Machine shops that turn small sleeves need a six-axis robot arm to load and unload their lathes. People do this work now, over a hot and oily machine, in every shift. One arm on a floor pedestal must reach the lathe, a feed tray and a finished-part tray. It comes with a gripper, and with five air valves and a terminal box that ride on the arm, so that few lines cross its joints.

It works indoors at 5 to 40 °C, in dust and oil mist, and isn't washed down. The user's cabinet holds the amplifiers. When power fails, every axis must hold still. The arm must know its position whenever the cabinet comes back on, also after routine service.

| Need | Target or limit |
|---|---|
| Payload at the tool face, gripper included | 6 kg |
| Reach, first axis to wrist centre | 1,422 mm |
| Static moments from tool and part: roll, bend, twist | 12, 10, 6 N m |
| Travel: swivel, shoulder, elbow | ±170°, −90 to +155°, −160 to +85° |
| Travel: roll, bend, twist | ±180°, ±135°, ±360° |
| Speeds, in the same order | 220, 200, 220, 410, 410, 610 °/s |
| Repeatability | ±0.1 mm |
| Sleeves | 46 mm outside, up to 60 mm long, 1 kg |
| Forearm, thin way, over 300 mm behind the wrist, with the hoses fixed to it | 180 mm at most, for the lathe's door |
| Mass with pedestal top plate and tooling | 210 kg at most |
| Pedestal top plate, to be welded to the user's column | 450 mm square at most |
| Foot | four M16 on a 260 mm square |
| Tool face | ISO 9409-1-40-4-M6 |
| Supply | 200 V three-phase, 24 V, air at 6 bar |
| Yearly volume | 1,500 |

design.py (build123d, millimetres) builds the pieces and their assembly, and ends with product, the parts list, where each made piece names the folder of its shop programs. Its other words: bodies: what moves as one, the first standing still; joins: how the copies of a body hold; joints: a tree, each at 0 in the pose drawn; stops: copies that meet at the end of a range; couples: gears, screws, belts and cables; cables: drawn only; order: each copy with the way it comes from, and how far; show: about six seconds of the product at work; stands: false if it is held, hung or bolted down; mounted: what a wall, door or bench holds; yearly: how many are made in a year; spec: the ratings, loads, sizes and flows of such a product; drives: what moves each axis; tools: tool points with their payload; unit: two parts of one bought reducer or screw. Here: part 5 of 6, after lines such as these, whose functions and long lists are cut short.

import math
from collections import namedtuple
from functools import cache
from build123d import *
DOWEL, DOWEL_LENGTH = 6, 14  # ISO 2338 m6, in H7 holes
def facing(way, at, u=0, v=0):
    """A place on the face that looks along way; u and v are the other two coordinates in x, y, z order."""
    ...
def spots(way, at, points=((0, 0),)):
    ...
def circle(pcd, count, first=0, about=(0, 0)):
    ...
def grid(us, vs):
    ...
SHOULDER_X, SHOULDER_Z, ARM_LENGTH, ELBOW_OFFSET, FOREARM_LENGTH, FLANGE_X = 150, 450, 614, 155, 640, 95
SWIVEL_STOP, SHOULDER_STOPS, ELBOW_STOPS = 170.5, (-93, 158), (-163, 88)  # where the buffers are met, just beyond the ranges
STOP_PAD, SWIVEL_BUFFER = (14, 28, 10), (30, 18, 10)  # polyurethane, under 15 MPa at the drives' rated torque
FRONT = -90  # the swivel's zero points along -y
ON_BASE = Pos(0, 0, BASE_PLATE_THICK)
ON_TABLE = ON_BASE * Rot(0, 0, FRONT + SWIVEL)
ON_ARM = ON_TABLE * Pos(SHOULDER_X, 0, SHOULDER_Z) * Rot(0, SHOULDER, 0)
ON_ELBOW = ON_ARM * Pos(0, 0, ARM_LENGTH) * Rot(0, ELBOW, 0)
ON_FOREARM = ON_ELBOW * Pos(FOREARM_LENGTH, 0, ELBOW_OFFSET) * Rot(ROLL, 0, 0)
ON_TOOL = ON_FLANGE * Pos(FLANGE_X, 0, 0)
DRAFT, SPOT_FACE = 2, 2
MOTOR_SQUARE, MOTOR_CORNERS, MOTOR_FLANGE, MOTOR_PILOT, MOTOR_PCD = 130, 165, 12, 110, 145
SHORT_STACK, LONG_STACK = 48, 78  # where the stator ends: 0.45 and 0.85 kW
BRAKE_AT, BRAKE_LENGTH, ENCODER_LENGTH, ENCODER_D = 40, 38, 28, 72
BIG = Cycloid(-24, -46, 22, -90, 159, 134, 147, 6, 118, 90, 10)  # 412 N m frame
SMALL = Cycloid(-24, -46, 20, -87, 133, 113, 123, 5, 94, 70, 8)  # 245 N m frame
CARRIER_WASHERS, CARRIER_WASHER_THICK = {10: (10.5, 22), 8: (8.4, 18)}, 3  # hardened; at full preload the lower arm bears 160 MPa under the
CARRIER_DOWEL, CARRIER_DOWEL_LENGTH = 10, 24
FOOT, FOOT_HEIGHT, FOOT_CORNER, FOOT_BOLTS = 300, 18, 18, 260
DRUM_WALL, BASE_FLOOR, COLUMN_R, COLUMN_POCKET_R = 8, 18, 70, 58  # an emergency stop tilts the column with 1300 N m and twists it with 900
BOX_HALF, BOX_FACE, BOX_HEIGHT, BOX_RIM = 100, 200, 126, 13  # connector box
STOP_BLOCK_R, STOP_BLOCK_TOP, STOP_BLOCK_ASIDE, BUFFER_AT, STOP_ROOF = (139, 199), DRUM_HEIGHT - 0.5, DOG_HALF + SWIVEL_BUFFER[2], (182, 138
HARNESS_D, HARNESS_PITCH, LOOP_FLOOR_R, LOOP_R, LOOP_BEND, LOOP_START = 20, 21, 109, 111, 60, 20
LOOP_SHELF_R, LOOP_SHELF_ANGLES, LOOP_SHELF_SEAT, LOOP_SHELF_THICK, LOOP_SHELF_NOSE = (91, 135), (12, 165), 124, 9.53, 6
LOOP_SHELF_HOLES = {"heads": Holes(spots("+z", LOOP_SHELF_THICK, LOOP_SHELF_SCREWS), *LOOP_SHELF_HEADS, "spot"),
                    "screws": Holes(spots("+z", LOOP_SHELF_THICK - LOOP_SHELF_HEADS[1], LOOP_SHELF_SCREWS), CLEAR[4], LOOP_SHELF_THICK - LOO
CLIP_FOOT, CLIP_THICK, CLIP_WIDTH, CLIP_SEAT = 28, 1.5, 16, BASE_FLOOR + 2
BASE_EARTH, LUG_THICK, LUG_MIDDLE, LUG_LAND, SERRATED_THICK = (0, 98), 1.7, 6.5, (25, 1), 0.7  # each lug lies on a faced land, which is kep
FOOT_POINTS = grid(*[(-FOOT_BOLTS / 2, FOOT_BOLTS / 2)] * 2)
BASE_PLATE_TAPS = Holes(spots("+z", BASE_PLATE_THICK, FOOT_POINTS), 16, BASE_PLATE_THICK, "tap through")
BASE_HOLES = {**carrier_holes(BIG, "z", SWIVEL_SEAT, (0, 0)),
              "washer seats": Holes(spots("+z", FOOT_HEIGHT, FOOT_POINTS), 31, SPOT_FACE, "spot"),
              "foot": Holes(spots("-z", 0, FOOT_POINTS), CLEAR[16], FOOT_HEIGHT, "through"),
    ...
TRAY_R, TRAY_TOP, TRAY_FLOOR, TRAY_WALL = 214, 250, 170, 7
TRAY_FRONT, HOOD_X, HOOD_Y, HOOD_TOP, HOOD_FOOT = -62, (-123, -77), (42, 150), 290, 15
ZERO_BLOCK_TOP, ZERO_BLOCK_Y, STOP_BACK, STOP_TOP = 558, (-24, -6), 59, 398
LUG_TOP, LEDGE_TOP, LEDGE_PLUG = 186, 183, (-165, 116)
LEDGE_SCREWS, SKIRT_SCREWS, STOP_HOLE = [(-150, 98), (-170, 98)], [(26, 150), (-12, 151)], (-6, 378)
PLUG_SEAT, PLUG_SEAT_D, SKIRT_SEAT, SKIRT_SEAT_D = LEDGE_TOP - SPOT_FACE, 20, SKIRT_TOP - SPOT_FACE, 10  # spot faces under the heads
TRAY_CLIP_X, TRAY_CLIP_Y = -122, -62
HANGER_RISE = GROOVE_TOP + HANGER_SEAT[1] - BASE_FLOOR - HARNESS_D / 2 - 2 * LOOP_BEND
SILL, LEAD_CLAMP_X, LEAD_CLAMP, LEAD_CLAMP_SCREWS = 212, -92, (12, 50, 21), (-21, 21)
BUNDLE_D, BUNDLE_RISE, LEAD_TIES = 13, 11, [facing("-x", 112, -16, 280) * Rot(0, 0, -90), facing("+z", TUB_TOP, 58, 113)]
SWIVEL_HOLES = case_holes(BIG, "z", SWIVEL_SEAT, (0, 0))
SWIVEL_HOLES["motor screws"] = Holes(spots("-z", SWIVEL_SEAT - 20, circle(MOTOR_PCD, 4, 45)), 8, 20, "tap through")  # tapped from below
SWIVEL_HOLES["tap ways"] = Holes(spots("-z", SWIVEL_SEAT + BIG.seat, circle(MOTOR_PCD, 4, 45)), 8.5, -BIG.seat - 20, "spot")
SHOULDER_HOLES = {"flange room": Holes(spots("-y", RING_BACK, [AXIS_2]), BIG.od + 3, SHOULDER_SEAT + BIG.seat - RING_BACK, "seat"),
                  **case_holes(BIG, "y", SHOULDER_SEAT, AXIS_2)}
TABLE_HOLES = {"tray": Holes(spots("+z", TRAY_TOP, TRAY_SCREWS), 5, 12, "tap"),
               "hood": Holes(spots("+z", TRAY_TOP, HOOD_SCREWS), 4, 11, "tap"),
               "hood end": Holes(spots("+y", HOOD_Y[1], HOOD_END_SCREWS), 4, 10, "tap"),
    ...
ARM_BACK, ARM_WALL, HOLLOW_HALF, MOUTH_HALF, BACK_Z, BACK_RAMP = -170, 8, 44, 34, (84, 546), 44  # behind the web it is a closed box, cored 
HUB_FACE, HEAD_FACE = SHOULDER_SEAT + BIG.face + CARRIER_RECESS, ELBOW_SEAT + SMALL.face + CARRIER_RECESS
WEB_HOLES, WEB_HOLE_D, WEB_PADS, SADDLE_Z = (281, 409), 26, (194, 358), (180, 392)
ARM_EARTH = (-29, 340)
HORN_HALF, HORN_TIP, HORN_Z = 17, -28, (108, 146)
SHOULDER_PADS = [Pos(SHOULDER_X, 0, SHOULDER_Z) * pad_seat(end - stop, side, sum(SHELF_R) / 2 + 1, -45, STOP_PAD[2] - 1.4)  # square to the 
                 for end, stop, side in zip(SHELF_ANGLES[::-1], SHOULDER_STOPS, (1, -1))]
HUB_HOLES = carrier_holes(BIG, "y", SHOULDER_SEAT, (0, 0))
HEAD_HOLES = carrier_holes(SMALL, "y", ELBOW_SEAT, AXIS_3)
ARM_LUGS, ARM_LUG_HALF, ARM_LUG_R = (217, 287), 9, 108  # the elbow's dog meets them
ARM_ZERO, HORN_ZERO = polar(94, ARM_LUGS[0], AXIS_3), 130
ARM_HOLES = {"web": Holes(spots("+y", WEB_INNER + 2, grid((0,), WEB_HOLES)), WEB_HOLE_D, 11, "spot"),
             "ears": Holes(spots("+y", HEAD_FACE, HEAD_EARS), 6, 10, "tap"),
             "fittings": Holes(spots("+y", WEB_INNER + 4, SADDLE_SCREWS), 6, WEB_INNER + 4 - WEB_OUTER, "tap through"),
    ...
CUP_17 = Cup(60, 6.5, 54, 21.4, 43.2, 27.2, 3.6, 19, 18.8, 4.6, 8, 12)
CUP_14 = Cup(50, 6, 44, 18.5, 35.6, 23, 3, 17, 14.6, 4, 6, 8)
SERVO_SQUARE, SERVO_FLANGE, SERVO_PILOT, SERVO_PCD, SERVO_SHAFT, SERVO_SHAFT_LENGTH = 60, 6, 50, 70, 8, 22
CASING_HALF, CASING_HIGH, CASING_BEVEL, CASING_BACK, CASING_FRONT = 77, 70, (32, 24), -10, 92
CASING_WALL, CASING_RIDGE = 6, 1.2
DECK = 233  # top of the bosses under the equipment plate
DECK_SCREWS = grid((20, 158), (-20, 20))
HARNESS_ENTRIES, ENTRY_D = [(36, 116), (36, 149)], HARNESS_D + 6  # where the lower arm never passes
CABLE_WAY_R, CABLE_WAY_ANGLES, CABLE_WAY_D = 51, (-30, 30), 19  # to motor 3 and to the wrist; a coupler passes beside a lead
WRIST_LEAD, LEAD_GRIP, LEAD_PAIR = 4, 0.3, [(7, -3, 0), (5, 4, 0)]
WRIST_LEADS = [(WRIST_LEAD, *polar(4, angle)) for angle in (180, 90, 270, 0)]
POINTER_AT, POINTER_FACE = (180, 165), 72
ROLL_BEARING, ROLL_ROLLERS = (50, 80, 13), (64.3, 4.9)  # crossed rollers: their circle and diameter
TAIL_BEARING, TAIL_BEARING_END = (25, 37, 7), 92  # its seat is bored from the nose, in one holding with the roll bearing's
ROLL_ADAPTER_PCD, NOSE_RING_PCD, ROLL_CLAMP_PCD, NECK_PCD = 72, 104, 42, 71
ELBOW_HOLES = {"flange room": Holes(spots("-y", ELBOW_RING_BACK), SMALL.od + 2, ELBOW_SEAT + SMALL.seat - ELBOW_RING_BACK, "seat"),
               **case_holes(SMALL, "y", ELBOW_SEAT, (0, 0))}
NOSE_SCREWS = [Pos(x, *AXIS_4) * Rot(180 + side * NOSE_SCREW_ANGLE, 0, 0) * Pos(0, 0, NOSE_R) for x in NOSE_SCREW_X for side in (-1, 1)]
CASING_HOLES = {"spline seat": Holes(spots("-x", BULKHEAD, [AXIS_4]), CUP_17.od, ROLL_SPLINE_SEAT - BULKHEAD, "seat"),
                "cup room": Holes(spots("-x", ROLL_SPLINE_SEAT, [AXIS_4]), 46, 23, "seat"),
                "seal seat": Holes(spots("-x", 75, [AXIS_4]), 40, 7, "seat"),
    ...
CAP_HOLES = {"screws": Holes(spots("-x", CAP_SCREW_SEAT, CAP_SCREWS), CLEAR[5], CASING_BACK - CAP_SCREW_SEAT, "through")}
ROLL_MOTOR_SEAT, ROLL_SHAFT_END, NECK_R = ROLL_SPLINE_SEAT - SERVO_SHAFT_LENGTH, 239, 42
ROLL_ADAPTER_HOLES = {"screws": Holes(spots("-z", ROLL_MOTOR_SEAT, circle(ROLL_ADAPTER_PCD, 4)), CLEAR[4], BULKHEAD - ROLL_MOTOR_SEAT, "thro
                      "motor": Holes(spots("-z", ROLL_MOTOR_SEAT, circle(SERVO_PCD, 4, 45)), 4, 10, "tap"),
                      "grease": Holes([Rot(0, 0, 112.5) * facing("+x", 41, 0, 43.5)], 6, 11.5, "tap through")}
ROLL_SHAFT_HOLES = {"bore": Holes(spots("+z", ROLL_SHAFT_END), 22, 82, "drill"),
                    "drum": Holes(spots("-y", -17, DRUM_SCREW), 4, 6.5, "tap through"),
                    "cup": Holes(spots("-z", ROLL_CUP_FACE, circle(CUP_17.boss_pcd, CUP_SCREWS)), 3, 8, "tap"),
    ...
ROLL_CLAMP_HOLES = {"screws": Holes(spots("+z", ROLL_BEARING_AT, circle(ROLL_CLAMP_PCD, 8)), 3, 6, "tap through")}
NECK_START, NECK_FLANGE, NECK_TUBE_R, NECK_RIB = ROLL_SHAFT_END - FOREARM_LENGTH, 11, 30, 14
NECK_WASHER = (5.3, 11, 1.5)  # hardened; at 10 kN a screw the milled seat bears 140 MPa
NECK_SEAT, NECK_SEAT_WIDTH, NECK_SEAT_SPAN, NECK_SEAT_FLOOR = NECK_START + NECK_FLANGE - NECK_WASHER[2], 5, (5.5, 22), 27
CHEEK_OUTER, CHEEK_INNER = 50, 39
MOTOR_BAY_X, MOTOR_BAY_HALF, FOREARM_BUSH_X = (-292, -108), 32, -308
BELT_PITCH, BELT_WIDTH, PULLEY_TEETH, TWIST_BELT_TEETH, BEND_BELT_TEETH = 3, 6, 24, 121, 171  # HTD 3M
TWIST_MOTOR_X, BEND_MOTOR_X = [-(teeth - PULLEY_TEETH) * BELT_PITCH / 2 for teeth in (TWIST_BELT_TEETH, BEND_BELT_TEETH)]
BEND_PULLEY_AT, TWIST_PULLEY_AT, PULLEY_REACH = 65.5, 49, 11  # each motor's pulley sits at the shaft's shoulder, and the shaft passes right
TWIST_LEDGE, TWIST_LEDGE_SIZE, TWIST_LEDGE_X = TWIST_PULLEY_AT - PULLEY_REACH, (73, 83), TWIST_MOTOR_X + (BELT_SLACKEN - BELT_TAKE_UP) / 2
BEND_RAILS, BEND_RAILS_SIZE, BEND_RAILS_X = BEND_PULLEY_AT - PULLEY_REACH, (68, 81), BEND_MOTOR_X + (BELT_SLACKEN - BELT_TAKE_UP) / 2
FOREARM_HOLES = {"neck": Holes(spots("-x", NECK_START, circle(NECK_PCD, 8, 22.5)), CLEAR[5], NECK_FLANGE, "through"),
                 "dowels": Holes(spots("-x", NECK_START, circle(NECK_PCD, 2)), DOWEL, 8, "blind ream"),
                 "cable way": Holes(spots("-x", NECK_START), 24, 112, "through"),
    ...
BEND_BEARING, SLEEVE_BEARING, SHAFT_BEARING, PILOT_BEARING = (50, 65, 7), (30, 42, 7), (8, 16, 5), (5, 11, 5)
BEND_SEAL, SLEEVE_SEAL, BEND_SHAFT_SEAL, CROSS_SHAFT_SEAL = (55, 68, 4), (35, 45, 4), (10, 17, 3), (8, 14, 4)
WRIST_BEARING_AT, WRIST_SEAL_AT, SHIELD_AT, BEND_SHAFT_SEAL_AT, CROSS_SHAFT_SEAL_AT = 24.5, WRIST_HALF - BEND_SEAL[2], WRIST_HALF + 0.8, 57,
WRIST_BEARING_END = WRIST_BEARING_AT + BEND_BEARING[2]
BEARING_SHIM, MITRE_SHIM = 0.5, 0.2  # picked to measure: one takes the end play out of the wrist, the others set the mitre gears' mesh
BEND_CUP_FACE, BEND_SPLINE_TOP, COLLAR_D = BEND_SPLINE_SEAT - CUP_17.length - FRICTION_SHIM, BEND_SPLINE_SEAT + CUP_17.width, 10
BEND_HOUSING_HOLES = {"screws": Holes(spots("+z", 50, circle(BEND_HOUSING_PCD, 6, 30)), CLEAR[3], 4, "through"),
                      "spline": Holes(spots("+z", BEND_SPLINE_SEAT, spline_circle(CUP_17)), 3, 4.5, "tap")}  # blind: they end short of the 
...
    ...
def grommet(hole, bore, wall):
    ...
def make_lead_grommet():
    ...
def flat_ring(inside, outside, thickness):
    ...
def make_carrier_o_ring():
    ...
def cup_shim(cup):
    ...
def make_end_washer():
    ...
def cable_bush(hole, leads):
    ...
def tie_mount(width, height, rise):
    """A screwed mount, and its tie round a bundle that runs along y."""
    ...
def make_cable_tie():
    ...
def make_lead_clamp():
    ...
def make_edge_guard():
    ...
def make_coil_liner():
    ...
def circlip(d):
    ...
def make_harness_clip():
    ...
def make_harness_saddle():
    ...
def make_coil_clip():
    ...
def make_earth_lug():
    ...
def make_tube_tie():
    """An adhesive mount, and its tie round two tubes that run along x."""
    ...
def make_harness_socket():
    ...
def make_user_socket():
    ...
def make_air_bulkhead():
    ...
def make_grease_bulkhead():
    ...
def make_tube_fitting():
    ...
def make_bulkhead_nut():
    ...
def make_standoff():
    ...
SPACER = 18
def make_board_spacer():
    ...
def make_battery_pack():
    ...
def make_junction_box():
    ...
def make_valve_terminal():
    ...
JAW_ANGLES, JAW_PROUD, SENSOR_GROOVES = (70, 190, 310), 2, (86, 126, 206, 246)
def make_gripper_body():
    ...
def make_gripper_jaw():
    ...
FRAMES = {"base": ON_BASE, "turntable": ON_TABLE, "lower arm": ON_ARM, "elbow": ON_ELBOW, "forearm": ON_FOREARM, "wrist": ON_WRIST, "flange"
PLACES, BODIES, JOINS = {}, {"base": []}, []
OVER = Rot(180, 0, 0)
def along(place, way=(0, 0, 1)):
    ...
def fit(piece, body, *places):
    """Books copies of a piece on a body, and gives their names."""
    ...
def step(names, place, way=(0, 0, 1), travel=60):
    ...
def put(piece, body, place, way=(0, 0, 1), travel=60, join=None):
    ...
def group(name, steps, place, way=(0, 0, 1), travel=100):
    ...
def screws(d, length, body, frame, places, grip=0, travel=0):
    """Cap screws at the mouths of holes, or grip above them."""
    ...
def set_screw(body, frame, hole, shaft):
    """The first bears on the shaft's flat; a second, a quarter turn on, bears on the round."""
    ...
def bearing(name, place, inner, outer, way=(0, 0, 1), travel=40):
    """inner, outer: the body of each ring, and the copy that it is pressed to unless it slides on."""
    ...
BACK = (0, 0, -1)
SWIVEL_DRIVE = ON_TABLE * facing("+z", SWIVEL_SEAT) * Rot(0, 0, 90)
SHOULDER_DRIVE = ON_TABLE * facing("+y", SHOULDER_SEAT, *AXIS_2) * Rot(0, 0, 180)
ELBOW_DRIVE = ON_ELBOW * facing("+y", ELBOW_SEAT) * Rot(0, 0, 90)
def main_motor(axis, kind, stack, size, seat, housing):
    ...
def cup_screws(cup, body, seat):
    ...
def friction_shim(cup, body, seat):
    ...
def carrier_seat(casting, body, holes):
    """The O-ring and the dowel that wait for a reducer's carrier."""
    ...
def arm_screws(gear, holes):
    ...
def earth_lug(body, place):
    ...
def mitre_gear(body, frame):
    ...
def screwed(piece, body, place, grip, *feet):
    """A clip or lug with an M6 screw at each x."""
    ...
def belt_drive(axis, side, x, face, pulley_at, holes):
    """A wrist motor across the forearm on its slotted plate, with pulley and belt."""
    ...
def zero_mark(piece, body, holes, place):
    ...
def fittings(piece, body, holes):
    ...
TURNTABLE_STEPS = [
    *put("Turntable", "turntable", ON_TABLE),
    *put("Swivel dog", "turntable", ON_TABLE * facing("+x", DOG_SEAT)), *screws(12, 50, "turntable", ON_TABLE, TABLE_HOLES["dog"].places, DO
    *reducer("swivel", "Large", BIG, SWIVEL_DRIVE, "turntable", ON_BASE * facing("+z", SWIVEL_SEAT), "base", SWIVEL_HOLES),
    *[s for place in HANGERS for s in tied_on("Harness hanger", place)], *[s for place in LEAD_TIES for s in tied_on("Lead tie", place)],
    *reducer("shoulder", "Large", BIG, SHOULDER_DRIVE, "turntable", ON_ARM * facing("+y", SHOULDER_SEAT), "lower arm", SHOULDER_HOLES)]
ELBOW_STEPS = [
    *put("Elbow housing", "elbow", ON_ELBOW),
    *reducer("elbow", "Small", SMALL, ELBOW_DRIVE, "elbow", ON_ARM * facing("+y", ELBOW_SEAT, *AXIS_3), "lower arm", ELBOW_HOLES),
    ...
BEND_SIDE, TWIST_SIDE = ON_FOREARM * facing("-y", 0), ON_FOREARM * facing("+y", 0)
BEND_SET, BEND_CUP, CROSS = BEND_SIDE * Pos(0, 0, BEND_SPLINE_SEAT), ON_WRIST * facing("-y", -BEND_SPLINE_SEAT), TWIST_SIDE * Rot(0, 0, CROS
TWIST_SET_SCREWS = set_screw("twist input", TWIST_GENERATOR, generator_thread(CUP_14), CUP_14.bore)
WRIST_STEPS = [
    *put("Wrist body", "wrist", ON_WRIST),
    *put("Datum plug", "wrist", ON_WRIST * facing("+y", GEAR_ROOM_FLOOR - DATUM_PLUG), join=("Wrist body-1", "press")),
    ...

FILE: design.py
FOREARM_STEPS = [
    *put("Forearm", "forearm", ON_FOREARM),
    *put("Forearm cable bush", "forearm", ON_FOREARM * facing("-x", FOREARM_BUSH_X), BACK, 45, ("Forearm-1", "press")),
    *group("wrist", WRIST_STEPS, ON_FOREARM, (1, 0, 0)),
    *put("Bend housing", "forearm", BEND_SIDE), *screws(3, 10, "forearm", BEND_SIDE, BEND_HOUSING_HOLES["screws"].places),
    *friction_shim(CUP_17, "wrist", BEND_CUP), *put("Size 17 flexspline", "wrist", BEND_CUP), *cup_screws(CUP_17, "wrist", BEND_CUP),
    *put("Size 17 circular spline", "forearm", BEND_SET),
    *group("bend input", [*put("Bend shaft", "bend input", BEND_SIDE), *put("Size 17 wave generator", "bend input", BEND_SET, BACK, 40),
                          *set_screw("bend input", BEND_SET, generator_thread(CUP_17), CUP_17.bore),
                          *put("Bend circlip", "bend input", BEND_SET * OVER, travel=30, join=("Bend shaft-1", "snap"))], BEND_SIDE),
    *group("bend cap", [*put("Bend cap", "forearm", BEND_SIDE),
                        *bearing("Shaft bearing", BEND_SIDE * Pos(0, 0, CAP_BEARING_AT), ("bend input",), ("forearm", "Bend cap-1"), BACK),
                        *put("Bend shaft seal", "forearm", BEND_SIDE * Pos(0, 0, BEND_SHAFT_SEAL_AT), BACK, join=("Bend cap-1", "press")),
                        *put("Wrist grease plug", "forearm", BEND_SIDE * BEND_CAP_HOLES["grease"].places[0], travel=14)], BEND_SIDE),
    *screws(3, 14, "forearm", BEND_SIDE, BEND_CAP_HOLES["screws"].places),
    *put("Pulley", "bend input", BEND_SIDE * Pos(0, 0, BEND_PULLEY_AT)), *set_screw("bend input", BEND_SIDE * Pos(0, 0, BEND_PULLEY_AT), PULLEY_THREAD, SERVO_SHAFT),
    *group("cross shaft", [
        *put("Cross sleeve", "forearm", TWIST_SIDE),
        *put("Bearing shim", "forearm", TWIST_SIDE * Pos(0, 0, WRIST_BEARING_END), BACK),
        *put("Cross shaft seal", "forearm", TWIST_SIDE * Pos(0, 0, CROSS_SHAFT_SEAL_AT), join=("Cross sleeve-1", "press")),
        *bearing("Shaft bearing", TWIST_SIDE * Pos(0, 0, 21), ("cross shaft",), ("forearm", "Cross sleeve-1"), BACK),
        *bearing("Shaft bearing", TWIST_SIDE * Pos(0, 0, 44), ("cross shaft",), ("forearm", "Cross sleeve-1")),
        *put("Cross shaft", "cross shaft", CROSS, BACK),
        *mitre_gear("cross shaft", CROSS),
        *put("Pulley", "cross shaft", CROSS * Pos(0, 0, TWIST_PULLEY_AT)), *set_screw("cross shaft", CROSS * Pos(0, 0, TWIST_PULLEY_AT), PULLEY_THREAD, SERVO_SHAFT)], TWIST_SIDE),
    *screws(3, 10, "forearm", TWIST_SIDE, SLEEVE_HOLES["screws"].places),
    *belt_drive("bend", "-y", BEND_MOTOR_X, BEND_RAILS, BEND_PULLEY_AT, FOREARM_HOLES["bend plate"]),
    *belt_drive("twist", "+y", TWIST_MOTOR_X, TWIST_LEDGE, TWIST_PULLEY_AT, FOREARM_HOLES["twist plate"])]

PANEL = ON_BASE * facing("-y", BOX_FACE + PANEL_THICK)  # its z looks into the base
PANEL_STEPS = [
    *put("Connector panel", "base", PANEL),
    *[s for p, angle in zip(SOCKETS, (0, 180)) for s in put("Harness socket", "base", PANEL * facing("-z", 0, *p) * Rot(0, 0, angle))],
    *put("User socket", "base", PANEL * facing("-z", 0, *USER_SOCKET)),
    *screws(SOCKET_SCREW, 10, "base", PANEL, spots("-z", -4, SOCKET_POINTS)), *screws(3, 8, "base", PANEL, spots("-z", -4, USER_POINTS)),
    *[s for piece, p in (*grid(("Air bulkhead",), AIR_PORTS), ("Grease bulkhead", GREASE_PORT))
      for s in put(piece, "base", PANEL * facing("-z", 0, *p)) + put("Bulkhead nut", "base", PANEL * Pos(*p, PANEL_THICK))]]
BATTERY_COVER = PANEL * Pos(*HATCH_AT, -SHEET)
BOARD_PLACE = BATTERY_COVER * Pos(0, 0, STANDOFF) * Rot(0, 0, 90)
BATTERY_STEPS = [
    *put("Battery cover", "base", BATTERY_COVER),
    *[s for p in spots("+z", -STANDOFF, BOARD_SCREWS) for s in put("Standoff", "base", BOARD_PLACE * p, BACK, 12, ("Battery cover-1", "press"))],
    *put("Battery board", "base", BOARD_PLACE),
    *[s for p in spots("+z", BOARD_THICK, BOARD_SCREWS) for s in put("Board spacer", "base", BOARD_PLACE * p)],
    *put("Battery pack", "base", BOARD_PLACE * Pos(0, 0, BOARD_THICK + SPACER)),
    *screws(3, 8, "base", BOARD_PLACE, spots("+z", BOARD_THICK + SPACER + 2, BOARD_SCREWS))]

GRIPPER = ON_TOOL * Pos(GRIPPER_X, 0, ADAPTER_SHELF[0])
JAWS = [GRIPPER * Rot(0, 0, angle) * Pos(JAW_R, 0, -GRIPPER_HEIGHT - JAW_PROUD) for angle in JAW_ANGLES]
GRIPPER_STEPS = [
    {"put": fit("Gripper body", "flange", GRIPPER) + [n for k, jaw in enumerate(JAWS, 1) for n in fit("Gripper jaw", f"jaw {k}", jaw)]},
    *[s for k, jaw in enumerate(JAWS, 1) for s in put("Finger", f"jaw {k}", jaw, BACK) + screws(3, 14, f"jaw {k}", jaw, spots("-z", -FINGER_FOOT, FINGER_SCREWS))],
    *put("Stop bolt", "jaw 2", JAWS[1] * FINGER_STOP.places[0])]

ARM_COVER = ON_ARM * facing("-y", ARM_BACK) * Rot(0, 0, 90)

TWIST_COVER, BEND_COVER = TWIST_SIDE * Pos(0, 0, CHEEK_OUTER), BEND_SIDE * Pos(0, 0, CHEEK_OUTER)
SWIVEL_BUFFERS = [ON_BASE * Rot(0, 0, FRONT + side * SWIVEL_STOP) * Pos(BUFFER_AT[0], side * STOP_BLOCK_ASIDE, BOX_HEIGHT) * Rot(side * (90 - DRAFT), 0, 0) * Pos(0, side * (BUFFER_AT[1] - BOX_HEIGHT))
                  for side in (1, -1)]
DECK_TOP, LOOP_SHELF = ON_ELBOW * Pos(0, 0, DECK + DECK_THICK), ON_BASE * Pos(0, 0, LOOP_SHELF_SEAT)
ORDER = [
    {"put": fit("Base plate", "base", Location())},
    *group("foot", [*put("Base", "base", ON_BASE), *carrier_seat("Base-1", "base", BASE_HOLES), *fittings("Grease tube fitting", "base", BASE_HOLES["grease"]),
                    *[s for piece in ("Loop liner", "Rim liner") for s in put(piece, "base", ON_BASE, travel=140, join=("Base-1", "glue"))], *earth_lug("base", Pos(*BASE_EARTH, BASE_FLOOR)),
                    *screwed("Harness clip", "base", Rot(0, 0, LOOP_START) * Pos(LOOP_FLOOR_R, 0, CLIP_SEAT), CLIP_THICK, -CLIP_FOOT),
                    *put("Loop shelf", "base", LOOP_SHELF), *screws(4, 12, "base", LOOP_SHELF, LOOP_SHELF_HOLES["screws"].places),
                    *[s for place in SWIVEL_BUFFERS for s in put("Swivel buffer", "base", place, travel=12, join=("Base-1", "glue"))],
                    *group("turntable", TURNTABLE_STEPS, ON_TABLE), *screws(10, 35, "base", ON_BASE, BASE_HOLES["carrier screws"].places)], ON_BASE),
    *[{"put": fit(piece, "base", ON_BASE * Pos(x, y, FOOT_HEIGHT - SPOT_FACE + rise)), "path": [[0, 0, 50], [x, y, 0]]}
      for piece, rise in (("Foot washer", 0), ("Screw M16x45", 3)) for x, y in FOOT_POINTS],
    *main_motor("swivel", "Short", SHORT_STACK, "Large", SWIVEL_DRIVE, "turntable"),
    *[s for place in SHOULDER_PADS for s in put("Stop pad", "turntable", ON_TABLE * place, travel=20, join=("Turntable-1", "glue"))],
    *zero_mark("Zero bar", "turntable", TABLE_HOLES["zero"], Pos(SHOULDER_X, -15, ZERO_BLOCK_TOP)),
    *group("lower arm", [*put("Lower arm", "lower arm", ON_ARM), *[s for holes in (HUB_HOLES, HEAD_HOLES) for s in carrier_seat("Lower arm-1", "lower arm", holes)]], ON_ARM, (0, -1, 0), 60),
    *arm_screws(BIG, HUB_HOLES), *fittings("Grease nipple", "lower arm", HUB_HOLES["grease"]),
    *main_motor("shoulder", "Long", LONG_STACK, "Large", SHOULDER_DRIVE, "turntable"),
    *zero_mark("Zero plate", "lower arm", ARM_HOLES["horn zero"], facing("+y", HORN_TIP, 0, HORN_ZERO) * Rot(0, 0, 90)),
    *zero_mark("Zero plate", "lower arm", ARM_HOLES["head zero"], facing("+y", HEAD_FACE, *ARM_ZERO) * Rot(0, 0, -ARM_LUGS[0])),
    *group("elbow", ELBOW_STEPS, ELBOW_DRIVE),
    *arm_screws(SMALL, HEAD_HOLES), *fittings("Grease plug", "lower arm", HEAD_HOLES["grease"]),
    *main_motor("elbow", "Short", SHORT_STACK, "Small", ELBOW_DRIVE, "elbow"),
    *group("forearm", FOREARM_STEPS, ON_FOREARM, (1, 0, 0)),
    *[s for y, z in circle(NECK_PCD, 8, 22.5) for s in put("Hardened washer M5", "forearm", ON_FOREARM * facing("+x", NECK_SEAT, y, z), (round(y / NECK_R), round(z / NECK_R), 0), 20)],
    # the neck's screws come in between its ribs, where a torque wrench with a short bit has 50 of room over their heads
    *[{"put": fit("Screw M5x20", "forearm", ON_FOREARM * facing("+x", NECK_START + NECK_FLANGE, y, z)), "path": [along(ON_FOREARM, (22, 0, 0)), along(ON_FOREARM, (0, y, z))]}
      for y, z in circle(NECK_PCD, 8, 22.5)],
    *screwed("Harness clip", "turntable", Pos(TRAY_CLIP_X, TRAY_CLIP_Y, TRAY_FLOOR) * Rot(0, 0, 180), CLIP_THICK, -CLIP_FOOT),
    *[s for z in SADDLE_Z for s in screwed("Harness saddle", "lower arm", facing("-y", ARM_BACK, 0, z), CLIP_THICK, -CLIP_FOOT, CLIP_FOOT)],
    *earth_lug("lower arm", facing("-y", ARM_BACK, *ARM_EARTH)),
    *group("panel", PANEL_STEPS, PANEL, BACK), *screws(4, 10, "base", ON_BASE, BASE_HOLES["panel"].places, PANEL_THICK),
    *group("battery", BATTERY_STEPS, PANEL, BACK, 60), *screws(3, 6, "base", PANEL, spots("-z", -SHEET, HATCH_POINTS)),
    *fittings("Grease plug", "turntable", TABLE_HOLES["grease"]),
    *put("Ledge plate", "turntable", ON_TABLE * Pos(0, 0, LEDGE_TOP), (0, 1, 0.2)), *screws(4, 8, "turntable", ON_TABLE, TABLE_HOLES["ledge screws"].places, PANEL_THICK),
    *fittings("Swivel grease plug", "turntable", TABLE_HOLES["swivel grease"]), *put("Screw plug", "turntable", ON_TABLE * facing("+z", PLUG_SEAT, *LEDGE_PLUG), travel=14),
    *screws(5, 12, "turntable", ON_TABLE, spots("+z", SKIRT_SEAT, SKIRT_SCREWS)),
    *put("Lead clamp", "turntable", ON_TABLE * Pos(LEAD_CLAMP_X, 0, SILL)), *screws(4, 30, "turntable", ON_TABLE, TABLE_HOLES["lead clamp"].places, LEAD_CLAMP[2]),
    *group("tray cover", [*put("Tray cover", "turntable", ON_TABLE * Pos(0, 0, TRAY_TOP)),
                          *put("Edge guard", "turntable", ON_TABLE * Pos(0, 0, TRAY_TOP), (1, 0, 0), 25, ("Tray cover-1", "clamp"))], ON_TABLE, travel=60),
    *screws(5, 12, "turntable", ON_TABLE, TABLE_HOLES["tray"].places, SHEET),
    *put("Rating plate", "turntable", ON_TABLE * Pos(*RATING_AT, TRAY_TOP + SHEET), join=("Tray cover-1", "glue")),
    *put("Cable hood", "turntable", ON_TABLE * Pos(HOOD_MIDDLE, 0, TRAY_TOP)),
    *screws(4, 8, "turntable", ON_TABLE, TABLE_HOLES["hood"].places + TABLE_HOLES["hood end"].places, THIN_SHEET),
    *put("Notice plate", "turntable", ON_TABLE * Pos(HOOD_MIDDLE, sum(HOOD_Y) / 2, HOOD_TOP), join=("Cable hood-1", "glue")),
    *put("Arm cover", "lower arm", ARM_COVER), *screws(5, 14, "lower arm", ARM_COVER, ARM_COVER_HOLES["screws"].places),
    *put("Rear cap", "elbow", ON_ELBOW, (-1, 0, 0)), *screws(5, 16, "elbow", ON_ELBOW, CAP_HOLES["screws"].places),
    *group("nose cover", [*put("Nose cover", "elbow", ON_ELBOW * Pos(0, 0, ELBOW_OFFSET)),
                          *put("Lead grommet", "elbow", ON_ELBOW * LEAD_GROMMET * Pos(0, 0, THIN_SHEET), travel=10, join=("Nose cover-1", "press"))], ON_ELBOW, BACK, 70),
    *screws(4, 8, "elbow", ON_ELBOW, NOSE_SCREWS, THIN_SHEET),
    *[{"put": fit("Cable tie", body, FRAMES[body] * place), "in_place": "tied"} for body, places in (("turntable", WELL_TIES), ("elbow", ELBOW_TIES)) for place in places],
    *zero_mark("Roll pointer", "elbow", CASING_HOLES["pointer"], facing("+y", POINTER_FACE, *POINTER_AT)),
    *put("Twist cover", "forearm", TWIST_COVER), *screws(3, 10, "forearm", TWIST_COVER, TWIST_COVER_HOLES["screws"].places),
    *put("Bend cover", "forearm", BEND_COVER), *screws(3, 10, "forearm", BEND_COVER, BEND_COVER_HOLES["screws"].places),
    *put("Equipment plate", "elbow", ON_ELBOW * Pos(0, 0, DECK)),
    step(fit("Sunk screw", "elbow", *[DECK_TOP * Pos(*p) for p in DECK_SCREWS]), DECK_TOP, travel=15),
    *put("Junction box", "elbow", DECK_TOP * Pos(JUNCTION_AT, 0)), *put("Valve terminal", "elbow", DECK_TOP * Pos(VALVES_AT, 0)),
    *screws(4, 10, "elbow", DECK_TOP, spots("+z", 6, JUNCTION_POINTS + VALVE_POINTS)),
    *put("Tool adapter", "flange", ON_TOOL, (1, 0, 0)), *screws(6, 20, "flange", ON_TOOL, ADAPTER_HOLES["heads"].places, -ADAPTER_HOLES["heads"].depth),
    *group("gripper", GRIPPER_STEPS, GRIPPER, BACK),
    *screws(5, 25, "flange", GRIPPER, spots("+z", ADAPTER_SHELF[1] - ADAPTER_SHELF[0], GRIPPER_SCREWS)),
    *[s for x in COVER_TIES for s in put("Tube tie", "forearm", ON_FOREARM * facing("+y", COVER_TOP, x, COVER_TIE_Z), travel=15, join=("Twist cover-1", "glue"))],
    *put("Tube tie", "elbow", ON_ELBOW * facing("-y", -CASING_HALF, *CASING_TIE), travel=15, join=("Elbow housing-1", "glue")),
    *[s for p in ADAPTER_TIES for s in put("Tube tie", "flange", ON_TOOL * facing("+y", ADAPTER_HALF, *p) * Rot(0, 0, -90), travel=15, join=("Tool adapter-1", "glue"))]]


def copies(piece, shape):
    return [place * shape for place in PLACES[piece]]


if __name__ == "__main__":
    assembly = Compound(children=[
        *copies("Base", make_base()),  # Base
        *copies("Turntable", make_turntable()),  # Turntable
        *copies("Elbow housing", make_elbow_housing()),  # Elbow housing
        *copies("Roll shaft", make_roll_shaft()),  # Roll shaft
        *copies("Nose ring", make_nose_ring()),  # Nose ring
        *copies("Roll clamp ring", make_roll_clamp()),  # Roll clamp ring
        *copies("Large cup washer", make_large_cup_washer()),  # Large cup washer
        *copies("Roll motor adapter", make_roll_adapter()),  # Roll motor adapter
        *copies("Zero plate", make_zero_plate()),  # Zero plate
        *copies("Wrist body", make_wrist_body()),  # Wrist body
        *copies("Twist carrier", make_twist_carrier()),  # Twist carrier
        *copies("Twist shaft", make_twist_shaft()),  # Twist shaft
        *copies("Twist spacer", make_twist_spacer()),  # Twist spacer
        *copies("Tool flange", make_tool_flange()),  # Tool flange
        *copies("Flange clamp ring", make_flange_clamp()),  # Flange clamp ring
        *copies("Wrist nose", make_wrist_nose()),  # Wrist nose
        *copies("Small cup washer", make_small_cup_washer()),  # Small cup washer
        *copies("Wrist ring", make_wrist_ring()),  # Wrist ring
        *copies("Forearm", make_forearm()),  # Forearm
        *copies("Bend housing", make_bend_housing()),  # Bend housing
        *copies("Bend shaft", make_bend_shaft()),  # Bend shaft
        *copies("Bend cap", make_bend_cap()),  # Bend cap
        *copies("Cross sleeve", make_cross_sleeve()),  # Cross sleeve
        *copies("Cross shaft", make_cross_shaft()),  # Cross shaft
        *copies("Motor plate", make_motor_plate()),  # Motor plate
        *copies("Connector panel", make_connector_panel()),  # Connector panel
        *copies("Battery board", make_battery_board()),  # Battery board
        *copies("Finger", make_finger()),  # Finger
        *copies("Base plate", make_base_plate()),  # Base plate
        *copies("Zero bar", make_zero_bar()),  # Zero bar
        *copies("Lower arm", make_lower_arm()),  # Lower arm
        *copies("Tray cover", make_tray_cover()),  # Tray cover
        *copies("Rating plate", make_rating_plate()),  # Rating plate
        *copies("Cable hood", make_cable_hood()),  # Cable hood
        *copies("Notice plate", make_notice_plate()),  # Notice plate
        *copies("Arm cover", make_arm_cover()),  # Arm cover
        *copies("Rear cap", make_rear_cap()),  # Rear cap
        *copies("Nose cover", make_nose_cover()),  # Nose cover
        *copies("Roll pointer", make_roll_pointer()),  # Roll pointer
        *copies("Elbow pointer", make_elbow_pointer()),  # Elbow pointer
        *copies("Swivel dog", make_swivel_dog()),  # Swivel dog
        *copies("Twist cover", make_twist_cover()),  # Twist cover
        *copies("Bend cover", make_bend_cover()),  # Bend cover
        *copies("Equipment plate", make_equipment_plate()),  # Equipment plate
        *copies("Tool adapter", make_tool_adapter()),  # Tool adapter
        *copies("Loop shelf", make_loop_shelf()),  # Loop shelf
        *copies("Coil drum", make_coil_drum()),  # Coil drum
        *copies("Battery cover", make_battery_cover()),  # Battery cover
        *copies("Ledge plate", make_ledge_plate()),  # Ledge plate
        *copies("Large reducer case", reducer_case(BIG)),  # Large reducer case
        *copies("Large reducer carrier", reducer_carrier(BIG)),  # Large reducer carrier
        *copies("Large reducer O-ring", o_ring(BIG.pilot)),  # Large reducer O-ring
        *copies("Small reducer case", reducer_case(SMALL)),  # Small reducer case
        *copies("Small reducer carrier", reducer_carrier(SMALL)),  # Small reducer carrier
        *copies("Small reducer O-ring", o_ring(SMALL.pilot)),  # Small reducer O-ring
        *copies("Elbow cable bush", cable_bush(CABLE_WAY_D, WRIST_LEADS)),  # Elbow cable bush
        *copies("Lead bush", cable_bush(CABLE_WAY_D, LEAD_PAIR)),  # Lead bush
        *copies("Tail bearing inner ring", bearing_ring(TAIL_BEARING, outer=False)),  # Tail bearing inner ring
        *copies("Tail bearing outer ring", bearing_ring(TAIL_BEARING, outer=True)),  # Tail bearing outer ring
        *copies("Tail seal", lip_seal(25, 40, 7)),  # Tail seal
        *copies("Nose seal", lip_seal(58, 72, 8)),  # Nose seal
        *copies("Roll bearing inner ring", crossed_roller_ring(ROLL_BEARING, ROLL_ROLLERS, outer=False)),  # Roll bearing inner ring
        *copies("Roll bearing outer ring", crossed_roller_ring(ROLL_BEARING, ROLL_ROLLERS, outer=True)),  # Roll bearing outer ring
        *copies("Dowel", dowel(DOWEL, DOWEL_LENGTH)),  # Dowel
        *copies("Diamond pin", diamond_pin(DOWEL, DOWEL_LENGTH)),  # Diamond pin
        *copies("Carrier dowel", diamond_pin(CARRIER_DOWEL, CARRIER_DOWEL_LENGTH)),  # Carrier dowel
        *copies("Hardened washer M10", flat_ring(*CARRIER_WASHERS[10], CARRIER_WASHER_THICK)),  # Hardened washer M10
        *copies("Hardened washer M8", flat_ring(*CARRIER_WASHERS[8], CARRIER_WASHER_THICK)),  # Hardened washer M8
        *copies("Hardened washer M5", flat_ring(*NECK_WASHER)),  # Hardened washer M5
        *copies("Friction shim", cup_shim(CUP_17)),  # Friction shim
        *copies("Small friction shim", cup_shim(CUP_14)),  # Small friction shim
        *copies("Bearing shim", flat_ring(30.1, 34, BEARING_SHIM)),  # Bearing shim
        *copies("Mitre shim", flat_ring(MITRE_BORE + 0.1, COLLAR_D, MITRE_SHIM)),  # Mitre shim
        *copies("Size 17 flexspline", flexspline(CUP_17)),  # Size 17 flexspline
        *copies("Size 17 circular spline", circular_spline(CUP_17)),  # Size 17 circular spline
        *copies("Wrist motor stator", make_servo_stator()),  # Wrist motor stator
        *copies("Wrist motor brake", make_servo_brake()),  # Wrist motor brake
        *copies("Wrist motor encoder", make_servo_encoder()),  # Wrist motor encoder
        *copies("Wrist motor rotor", make_servo_rotor()),  # Wrist motor rotor
        *copies("Size 17 wave generator", wave_generator(CUP_17)),  # Size 17 wave generator
        *copies("Set screw", grub_screw(3, SET_SCREW)),  # Set screw
        *copies("End washer", make_end_washer()),  # End washer
        *copies("Harness grommet", grommet(ENTRY_D, HARNESS_D, CASING_WALL)),  # Harness grommet
        *copies("Power coupler", make_coupler()),  # Power coupler
        *copies("Encoder coupler", make_coupler()),  # Encoder coupler
        *copies("Wrist power plug", make_servo_plug()),  # Wrist power plug
        *copies("Wrist encoder plug", make_servo_plug()),  # Wrist encoder plug
        *copies("Grease plug", grub_screw(6, 6)),  # Grease plug
        *copies("Grease bulkhead", make_grease_bulkhead()),  # Grease bulkhead
        *copies("Grease tube fitting", make_tube_fitting()),  # Grease tube fitting
        *copies("Grease nipple", make_grease_nipple()),  # Grease nipple
        *copies("Pilot bearing inner ring", bearing_ring(PILOT_BEARING, outer=False)),  # Pilot bearing inner ring
        *copies("Pilot bearing outer ring", bearing_ring(PILOT_BEARING, outer=True)),  # Pilot bearing outer ring
        *copies("Bend bearing inner ring", bearing_ring(BEND_BEARING, outer=False)),  # Bend bearing inner ring
        *copies("Bend bearing outer ring", bearing_ring(BEND_BEARING, outer=True)),  # Bend bearing outer ring
        *copies("Sleeve bearing inner ring", bearing_ring(SLEEVE_BEARING, outer=False)),  # Sleeve bearing inner ring
        *copies("Sleeve bearing outer ring", bearing_ring(SLEEVE_BEARING, outer=True)),  # Sleeve bearing outer ring
        *copies("Shaft bearing inner ring", bearing_ring(SHAFT_BEARING, outer=False)),  # Shaft bearing inner ring
        *copies("Shaft bearing outer ring", bearing_ring(SHAFT_BEARING, outer=True)),  # Shaft bearing outer ring
        *copies("Mitre gear", make_mitre_gear()),  # Mitre gear
        *copies("Size 14 wave generator", wave_generator(CUP_14)),  # Size 14 wave generator
        *copies("Twist circlip", circlip(CUP_14.bore)),  # Twist circlip
        *copies("Flange bearing inner ring", crossed_roller_ring(FLANGE_BEARING, FLANGE_ROLLERS, outer=False)),  # Flange bearing inner ring
        *copies("Flange bearing outer ring", crossed_roller_ring(FLANGE_BEARING, FLANGE_ROLLERS, outer=True)),  # Flange bearing outer ring
        *copies("Size 14 flexspline", flexspline(CUP_14)),  # Size 14 flexspline
        *copies("Size 14 circular spline", circular_spline(CUP_14)),  # Size 14 circular spline
        *copies("Flange seal", lip_seal(*FLANGE_SEAL)),  # Flange seal
        *copies("Bend seal", lip_seal(*BEND_SEAL)),  # Bend seal
        *copies("Sleeve seal", lip_seal(*SLEEVE_SEAL)),  # Sleeve seal
        *copies("Bend shaft seal", lip_seal(*BEND_SHAFT_SEAL)),  # Bend shaft seal
        *copies("Cross shaft seal", lip_seal(*CROSS_SHAFT_SEAL)),  # Cross shaft seal
        *copies("Wrist grease plug", grub_screw(6, 6)),  # Wrist grease plug
        *copies("Datum plug", make_datum_plug()),  # Datum plug
        *copies("Forearm cable bush", cable_bush(24, WRIST_LEADS)),  # Forearm cable bush
        *copies("Bend circlip", circlip(CUP_17.bore)),  # Bend circlip
        *copies("Pulley", make_pulley()),  # Pulley
        *copies("Bend belt", timing_belt(BEND_BELT_TEETH)),  # Bend belt
        *copies("Twist belt", timing_belt(TWIST_BELT_TEETH)),  # Twist belt
        *copies("Standoff", make_standoff()),  # Standoff
        *copies("Harness socket", make_harness_socket()),  # Harness socket
        *copies("User socket", make_user_socket()),  # User socket
        *copies("Air bulkhead", make_air_bulkhead()),  # Air bulkhead
        *copies("Bulkhead nut", make_bulkhead_nut()),  # Bulkhead nut
        *copies("Board spacer", make_board_spacer()),  # Board spacer
        *copies("Battery pack", make_battery_pack()),  # Battery pack
        *copies("Gripper body", make_gripper_body()),  # Gripper body
        *copies("Gripper jaw", make_gripper_jaw()),  # Gripper jaw
        *copies("Carrier O-ring", make_carrier_o_ring()),  # Carrier O-ring
        *copies("Earth lug", make_earth_lug()),  # Earth lug
        *copies("Harness clip", make_harness_clip()),  # Harness clip
        *copies("Coil clip", make_coil_clip()),  # Coil clip
        *copies("Serrated washer", flat_ring(6.4, 11, SERRATED_THICK)),  # Serrated washer
        *copies("Loop liner", make_loop_liner()),  # Loop liner
        *copies("Coil liner", make_coil_liner()),  # Coil liner
        *copies("Rim liner", make_rim_liner()),  # Rim liner
        *copies("Stop pad", buffer(*STOP_PAD)),  # Stop pad
        *copies("Swivel buffer", buffer(*SWIVEL_BUFFER)),  # Swivel buffer
        *copies("Foot washer", make_foot_washer()),  # Foot washer
        *copies("Short motor frame", motor_frame(SHORT_STACK)),  # Short motor frame
        *copies("Short motor stator", motor_stator(SHORT_STACK)),  # Short motor stator
        *copies("Short motor rotor", motor_rotor(SHORT_STACK)),  # Short motor rotor

        *copies("Short motor brake", make_motor_brake()),  # Short motor brake
        *copies("Short motor encoder", make_motor_encoder()),  # Short motor encoder
        *copies("Motor O-ring", o_ring(MOTOR_PILOT)),  # Motor O-ring
        *copies("Motor key", make_motor_key()),  # Motor key
        *copies("Large reducer input gear", make_input_gear()),  # Large reducer input gear
        *copies("Power plug", make_power_plug()),  # Power plug
        *copies("Encoder plug", make_encoder_plug()),  # Encoder plug
        *copies("Long motor frame", motor_frame(LONG_STACK)),  # Long motor frame
        *copies("Long motor stator", motor_stator(LONG_STACK)),  # Long motor stator
        *copies("Long motor rotor", motor_rotor(LONG_STACK)),  # Long motor rotor
        *copies("Long motor brake", make_motor_brake()),  # Long motor brake
        *copies("Long motor encoder", make_motor_encoder()),  # Long motor encoder
        *copies("Small reducer input gear", make_input_gear()),  # Small reducer input gear
        *copies("Harness saddle", make_harness_saddle()),  # Harness saddle
        *copies("Swivel grease plug", grub_screw(12, 12)),  # Swivel grease plug
        *copies("Screw plug", make_screw_plug()),  # Screw plug
        *copies("Lead grommet", make_lead_grommet()),  # Lead grommet
        *copies("Sunk screw", make_sunk_screw()),  # Sunk screw
        *copies("Junction box", make_junction_box()),  # Junction box
        *copies("Valve terminal", make_valve_terminal()),  # Valve terminal
        *copies("Tube tie", make_tube_tie()),  # Tube tie
        *copies("Edge guard", make_edge_guard()),  # Edge guard
        *copies("Lead clamp", make_lead_clamp()),  # Lead clamp
        *copies("Cable tie", make_cable_tie()),  # Cable tie
        *copies("Lead tie", tie_mount(BUNDLE_D, BUNDLE_D, BUNDLE_RISE)),  # Lead tie
        *copies("Harness hanger", tie_mount(HARNESS_PITCH + HARNESS_D, HARNESS_D, HANGER_RISE)),  # Harness hanger
        *copies("Stop bolt", make_stop_bolt()),  # Stop bolt
        *copies("Screw M12x50", cap_screw(12, 50)),  # Screw M12x50
        *copies("Screw M6x35", cap_screw(6, 35)),  # Screw M6x35
        *copies("Screw M5x30", cap_screw(5, 30)),  # Screw M5x30
        *copies("Screw M3x35", cap_screw(3, 35)),  # Screw M3x35
        *copies("Screw M4x12", cap_screw(4, 12)),  # Screw M4x12
        *copies("Screw M3x12", cap_screw(3, 12)),  # Screw M3x12
        *copies("Screw M3x6", cap_screw(3, 6)),  # Screw M3x6
        *copies("Screw M4x14", cap_screw(4, 14)),  # Screw M4x14
        *copies("Screw M4x20", cap_screw(4, 20)),  # Screw M4x20
        *copies("Screw M4x30", cap_screw(4, 30)),  # Screw M4x30
        *copies("Screw M3x8", cap_screw(3, 8)),  # Screw M3x8
        *copies("Screw M3x10", cap_screw(3, 10)),  # Screw M3x10
        *copies("Screw M4x50", cap_screw(4, 50)),  # Screw M4x50
        *copies("Screw M4x10", cap_screw(4, 10)),  # Screw M4x10
        *copies("Screw M3x14", cap_screw(3, 14)),  # Screw M3x14
        *copies("Screw M6x12", cap_screw(6, 12)),  # Screw M6x12
        *copies("Screw M10x35", cap_screw(10, 35)),  # Screw M10x35
        *copies("Screw M16x45", cap_screw(16, 45)),  # Screw M16x45
        *copies("Screw M6x60", cap_screw(6, 60)),  # Screw M6x60
        *copies("Screw M8x25", cap_screw(8, 25)),  # Screw M8x25
        *copies("Screw M8x35", cap_screw(8, 35)),  # Screw M8x35
        *copies("Screw M5x20", cap_screw(5, 20)),  # Screw M5x20
        *copies("Screw M5x12", cap_screw(5, 12)),  # Screw M5x12
        *copies("Screw M4x8", cap_screw(4, 8)),  # Screw M4x8
        *copies("Screw M5x14", cap_screw(5, 14)),  # Screw M5x14
        *copies("Screw M5x16", cap_screw(5, 16)),  # Screw M5x16
        *copies("Screw M6x20", cap_screw(6, 20)),  # Screw M6x20
        *copies("Screw M5x25", cap_screw(5, 25)),  # Screw M5x25
    ])

BLUE, BLACK = "#1458c0 paint", "#121214 paint"


def made(material, finish, *holes, turned_thread=()):
    listed = [*threads(*[h for group_of in holes for h in (group_of.values() if isinstance(group_of, dict) else [group_of])]), *turned_thread]
    return {"material": material, "finish": finish, **({"threads": listed} if listed else {})}


def bought(name, material, finish, grams, tapped_holes=None, **more):
    return {"bought": name, "material": material, "finish": finish, "grams": grams, **({"threads": tapped_holes} if tapped_holes else {}), **more}


IRON, C45, S235, DC01, ACETAL = "cast iron", "steel C45", "mild steel S235", "steel DC01", "acetal (POM)"
A356, BAR, SOFT_SHEET = "aluminium A356", "aluminium 6061-T6", "aluminium 5052-H32"  # the foundry delivers the cast links in T6
MADE = {"Base plate": made(S235, "#b4b2b4 paint", BASE_PLATE_TAPS), "Base": made(IRON, BLUE, BASE_HOLES), "Turntable": made(IRON, BLUE, SWIVEL_HOLES, SHOULDER_HOLES, TABLE_HOLES),
        "Lower arm": made(A356, BLUE, HUB_HOLES, HEAD_HOLES, ARM_HOLES), "Arm cover": made(A356, BLUE), "Elbow housing": made(A356, BLUE, ELBOW_HOLES, CASING_HOLES),
        "Rear cap": made(A356, BLUE), "Forearm": made(A356, BLUE, FOREARM_HOLES), "Twist cover": made(A356, BLUE), "Bend cover": made(A356, BLUE),
        "Wrist body": made(A356, BLUE, WRIST_HOLES), "Wrist nose": made(BAR, BLUE, WRIST_NOSE_HOLES), "Wrist ring": made(BAR, BLUE),
        "Roll motor adapter": made(BAR, "aluminium", ROLL_ADAPTER_HOLES), "Roll shaft": made(C45, BLUE, ROLL_SHAFT_HOLES),
        "Roll clamp ring": made(C45, "blackened steel", ROLL_CLAMP_HOLES), "Nose ring": made(BAR, BLUE),
        "Bend housing": made(C45, "blackened steel", BEND_HOUSING_HOLES), "Bend cap": made(BAR, "aluminium", BEND_CAP_HOLES), "Bend shaft": made(C45, "bright steel"),
        "Cross sleeve": made(C45, "blackened steel"), "Cross shaft": made(C45, "bright steel"), "Twist carrier": made(BAR, "aluminium"),
        "Twist shaft": made(C45, "bright steel"), "Twist spacer": made(C45, "bright steel"),
        "Tool flange": made(C45, "blackened steel", TOOL_FLANGE_HOLES, turned_thread=thread(True, *FLANGE_THREAD, [0, 0, CUP_SEAT], [0, 0, FLANGE_BEARING_AT])),
        "Flange clamp ring": made(C45, "blackened steel", turned_thread=thread(False, *FLANGE_THREAD, [0, 0, FLANGE_BEARING_AT], [0, 0, FLANGE_CLAMP.start])),
        "Large cup washer": made(C45, "blackened steel"), "Small cup washer": made(C45, "blackened steel"),
        "Tray cover": made(DC01, BLUE), "Cable hood": made(DC01, BLUE), "Nose cover": made(DC01, BLUE), "Connector panel": made(DC01, "zinc steel", PANEL_TAPS),
        "Motor plate": made(S235, "zinc steel", MOTOR_PLATE_TAPS), "Zero plate": made(DC01, "zinc steel"), "Zero bar": made(DC01, "zinc steel"),
        "Roll pointer": made(DC01, "zinc steel"), "Rating plate": made(SOFT_SHEET, "aluminium"), "Notice plate": made(SOFT_SHEET, "aluminium"),
        "Equipment plate": made(BAR, "aluminium", DECK_TAPS), "Battery board": made("FR4", "green plastic"),
        "Tool adapter": made(BAR, "aluminium"), "Finger": made(C45, "blackened steel", FINGER_STOP),
        "Elbow pointer": made(DC01, "zinc steel"), "Swivel dog": made(S235, BLUE), "Battery cover": made(DC01, "zinc steel"), "Ledge plate": made(DC01, BLUE),
        "Loop shelf": made(ACETAL, "white plastic"), "Coil drum": made(ACETAL, "white plastic")}
PIECES = {name: {"folder": name.lower().replace(" ", "_"), **entry} for name, entry in MADE.items()}
for kind, stack, power, grams in (("Short", SHORT_STACK, "0.45 kW, 2.9 N m", (1700, 2100, 1300)), ("Long", LONG_STACK, "0.85 kW, 5.4 N m", (1900, 3300, 1900))):
    motor = f"AC servo motor 200 V {power}, 4500 rpm at most, 130 flange, with shaft seal, 24 V brake and absolute encoder"
    power_z, encoder_z = stack + POWER_PLUG[1], ENCODER_PLUG[1] - BRAKE_AT - BRAKE_LENGTH
    PIECES |= {kind + " motor frame": bought(motor, "aluminium", BLACK, grams[0], thread(True, 20, 1, [POWER_PLUG[0], 0, power_z], [POWER_PLUG[0] + 7, 0, power_z])),
               kind + " motor stator": bought(motor, "electrical steel", "copper", grams[1]),
               kind + " motor rotor": bought(motor, "steel", "bright steel", grams[2], threads(ROTOR_THREAD)),
               kind + " motor brake": bought(motor, "steel", BLACK, 1500),
               kind + " motor encoder": bought(motor, "aluminium", BLACK, 200, thread(True, 16, 1, [ENCODER_PLUG[0], 0, encoder_z], [ENCODER_PLUG[0] + 7, 0, encoder_z]))}
for size, gear, torque, grams in (("Large", BIG, 412, (2000, 4300)), ("Small", SMALL, 245, (1350, 2450))):
    unit_name = f"two-stage cycloidal reducer, 121 to 1, {torque} N m, with main bearings and output seal"
    PIECES |= {size + " reducer case": bought(unit_name, "alloy steel", "grey steel", grams[0]),
               size + " reducer carrier": bought(unit_name, "alloy steel", "bright steel", grams[1], threads(carrier_threads(gear))),
               size + " reducer input gear": bought(unit_name, "alloy steel", "bright steel", 150),
               size + " reducer O-ring": bought(f"O-ring {gear.pilot - 4} x 2, NBR 70", "rubber NBR", "black rubber", 1.5)}
SERVO = "AC servo motor 200 V 100 W, 0.32 N m, 6000 rpm at most, 60 flange, with shaft seal, tapped shaft end, 24 V brake and absolute encoder"
PIECES |= {"Wrist motor stator": bought(SERVO, "aluminium", BLACK, 330), "Wrist motor rotor": bought(SERVO, "steel", "bright steel", 150, threads(SERVO_THREAD)),
           "Wrist motor brake": bought(SERVO, "steel", "grey steel", 180), "Wrist motor encoder": bought(SERVO, "PBT", "black plastic", 40)}
for size, cup, rating, grams in ((17, CUP_17, "80 to 1, 22 N m", (75, 30, 45)), (14, CUP_14, "high-torque series, 50 to 1, 7 N m", (45, 18, 27))):
    unit_name = f"strain wave reducer, cup component set {size}, {rating}"
    PIECES |= {f"Size {size} circular spline": bought(unit_name, "cast iron", "grey steel", grams[0]),
               f"Size {size} flexspline": bought(unit_name, "alloy steel", "bright steel", grams[1]),
               f"Size {size} wave generator": bought(unit_name, "bearing steel", "bright steel", grams[2], threads(generator_thread(cup)))}
for name, unit_name, grams in (("Roll bearing", "crossed roller bearing 50 x 80 x 13, split outer ring, sealed and greased, 20.9 kN", 270), ("Flange bearing", "crossed roller bearing 30 x 55 x 10, split outer ring, 8.36 kN", 120),
                               ("Bend bearing", "thin section ball bearing 6810 2RS C3, 50 x 65 x 7, 6.1 kN", 52), ("Sleeve bearing", "thin section ball bearing 6806 2RS C3, 30 x 42 x 7, 2.9 kN", 26),
                               ("Tail bearing", "ball bearing 6805 2RS, 25 x 37 x 7", 22), ("Shaft bearing", "ball bearing 688 2RS, 8 x 16 x 5", 4), ("Pilot bearing", "ball bearing 685 2Z, 5 x 11 x 5", 2)):
    PIECES |= {name + " inner ring": bought(unit_name, "bearing steel", "ground steel", 0.5 * grams), name + " outer ring": bought(unit_name, "bearing steel", "ground steel", 0.5 * grams)}
GRIPPER_UNIT = "pneumatic three-jaw centric gripper, air cylinder with wedge piston, size 80, 6 mm a jaw, 6 bar"
AIR_FITTING = "push-in bulkhead fitting for 6 mm tube, M12 x 1"
PIECES |= {"Motor O-ring": bought("O-ring 106 x 2, NBR 70", "rubber NBR", "black rubber", 1.3),
           "Carrier O-ring": bought("O-ring 36 x 2, NBR 70", "rubber NBR", "black rubber", 0.5),
           "Friction shim": bought("diamond-coated friction shim for cup set 17, 0.2 thick", "spring steel", "grey steel", 0.5),
           "Small friction shim": bought("diamond-coated friction shim for cup set 14, 0.2 thick", "spring steel", "grey steel", 0.4),
           "Bearing shim": bought("shim washer 30 x 34, from a set of 0.3 to 1.0 in steps of 0.02", "spring steel", "bright steel", 0.8),
           "Mitre shim": bought("shim washer 6 x 10, from a set of 0.05 to 0.4", "spring steel", "bright steel", 0.1),
           "Hardened washer M10": bought("hardened washer 10.5 x 22 x 3, 40 HRC", "steel", "blackened steel", 7),
           "Hardened washer M8": bought("hardened washer 8.4 x 18 x 3, 40 HRC", "steel", "blackened steel", 4.7),
           "Serrated washer": bought("serrated lock washer DIN 6798 A 6.4", "spring steel", "zinc steel", 0.3),
           "Loop liner": bought("self-adhesive sliding tape, UHMW-PE, 0.5 x 111, 570 long", "UHMW-PE", "white plastic", 30, flexible=True),
           "Power coupler": bought("in-line circular connector pair, 13 mm, keyed, up to 12 poles, 250 V, 5 A a pole, with self-adhesive clip", "PA6", "black plastic", 12),
           "Encoder coupler": bought("in-line circular connector pair, 13 mm, keyed, screened, 12 poles, with self-adhesive clip", "PA6", "grey plastic", 12),
           "Wrist power plug": bought("miniature angled motor plug, keyed, 6 poles, 250 V 3 A", "PBT", "black plastic", 2),
           "Wrist encoder plug": bought("miniature angled encoder plug, keyed, screened, 6 poles", "PBT", "grey plastic", 2),
           "Grease bulkhead": bought("bulkhead grease nipple for 6 mm tube, M12 x 1", "brass", "nickel", 20, thread(True, 12, 1, [0, 0, 0], [0, 0, -16])),
           "Grease tube fitting": bought("straight lubrication fitting for 6 mm tube, M6 x 1", "brass", "nickel", 9, thread(True, 6, 1, [0, 0, 0], [0, 0, -6])),
           **{name: bought("slim shaft seal {} x {} x {}, NBR".format(*size), "rubber NBR", "black rubber", grams)
              for name, size, grams in (("Bend seal", BEND_SEAL, 8), ("Sleeve seal", SLEEVE_SEAL, 4), ("Bend shaft seal", BEND_SHAFT_SEAL, 1), ("Cross shaft seal", CROSS_SHAFT_SEAL, 1))},
           "End washer": bought("shaft end washer 3.2 x 12 x 1", "steel", "zinc steel", 0.8),
           "Bend circlip": bought("shaft circlip DIN 471 8 x 0.8, groove 7.6 x 0.9", "spring steel", "blackened steel", 0.2, flexible=True),
           "Twist circlip": bought("shaft circlip DIN 471 6 x 0.7, groove 5.7 x 0.8", "spring steel", "blackened steel", 0.15, flexible=True),
           "Harness clip": bought("plastic-coated cable clip, one-sided, for two 20 mm cables", "steel", "black plastic", 13),
           "Harness saddle": bought("plastic-coated cable saddle, two-sided, for two 20 mm cables", "steel", "black plastic", 16),
           "Elbow cable bush": bought("slit strain-relief bush for a 19 hole, grips four of 4", "rubber NBR", "black rubber", 2.5),
           "Forearm cable bush": bought("slit strain-relief bush for a 24 hole, grips four of 4", "rubber NBR", "black rubber", 6),
           "Hardened washer M5": bought("hardened washer 5.3 x 11 x 1.5, 40 HRC", "steel", "blackened steel", 0.9),
           "Datum plug": bought("cup plug for an 8 H7 bore, 4 high", "steel", "zinc steel", 0.7),
           "Rim liner": bought("self-adhesive sliding tape, UHMW-PE, 0.5 x 15, 865 long", "UHMW-PE", "white plastic", 6, flexible=True),
           "Coil liner": bought("self-adhesive sliding tape, UHMW-PE, 0.5 x 70, 128 long", "UHMW-PE", "white plastic", 4, flexible=True),
           "Coil clip": bought("plastic-coated cable clip, one-sided, for four 4 mm leads", "steel", "black plastic", 1.5),
           "Lead bush": bought("slit strain-relief bush for a 19 hole, grips one of 7 and one of 5", "rubber NBR", "black rubber", 3),
           "Harness hanger": bought("screw-on tie mount, M4, with cable tie 4.8 x 200", "PA6", "white plastic", 1.6),
           "Lead tie": bought("screw-on tie mount, M4, with cable tie 4.8 x 120", "PA6", "black plastic", 1),
           "Cable tie": bought("cable tie 4.8 x 120", "PA6", "white plastic", 0.5, flexible=True),
           "Lead clamp": bought("split cable clamp for leads of 8, 7, 5 and 5, for two M4", "PA6", "black plastic", 12),
           "Edge guard": bought("clip-on edge guard for 2 mm sheet, 90 long", "rubber EPDM", "black rubber", 2),
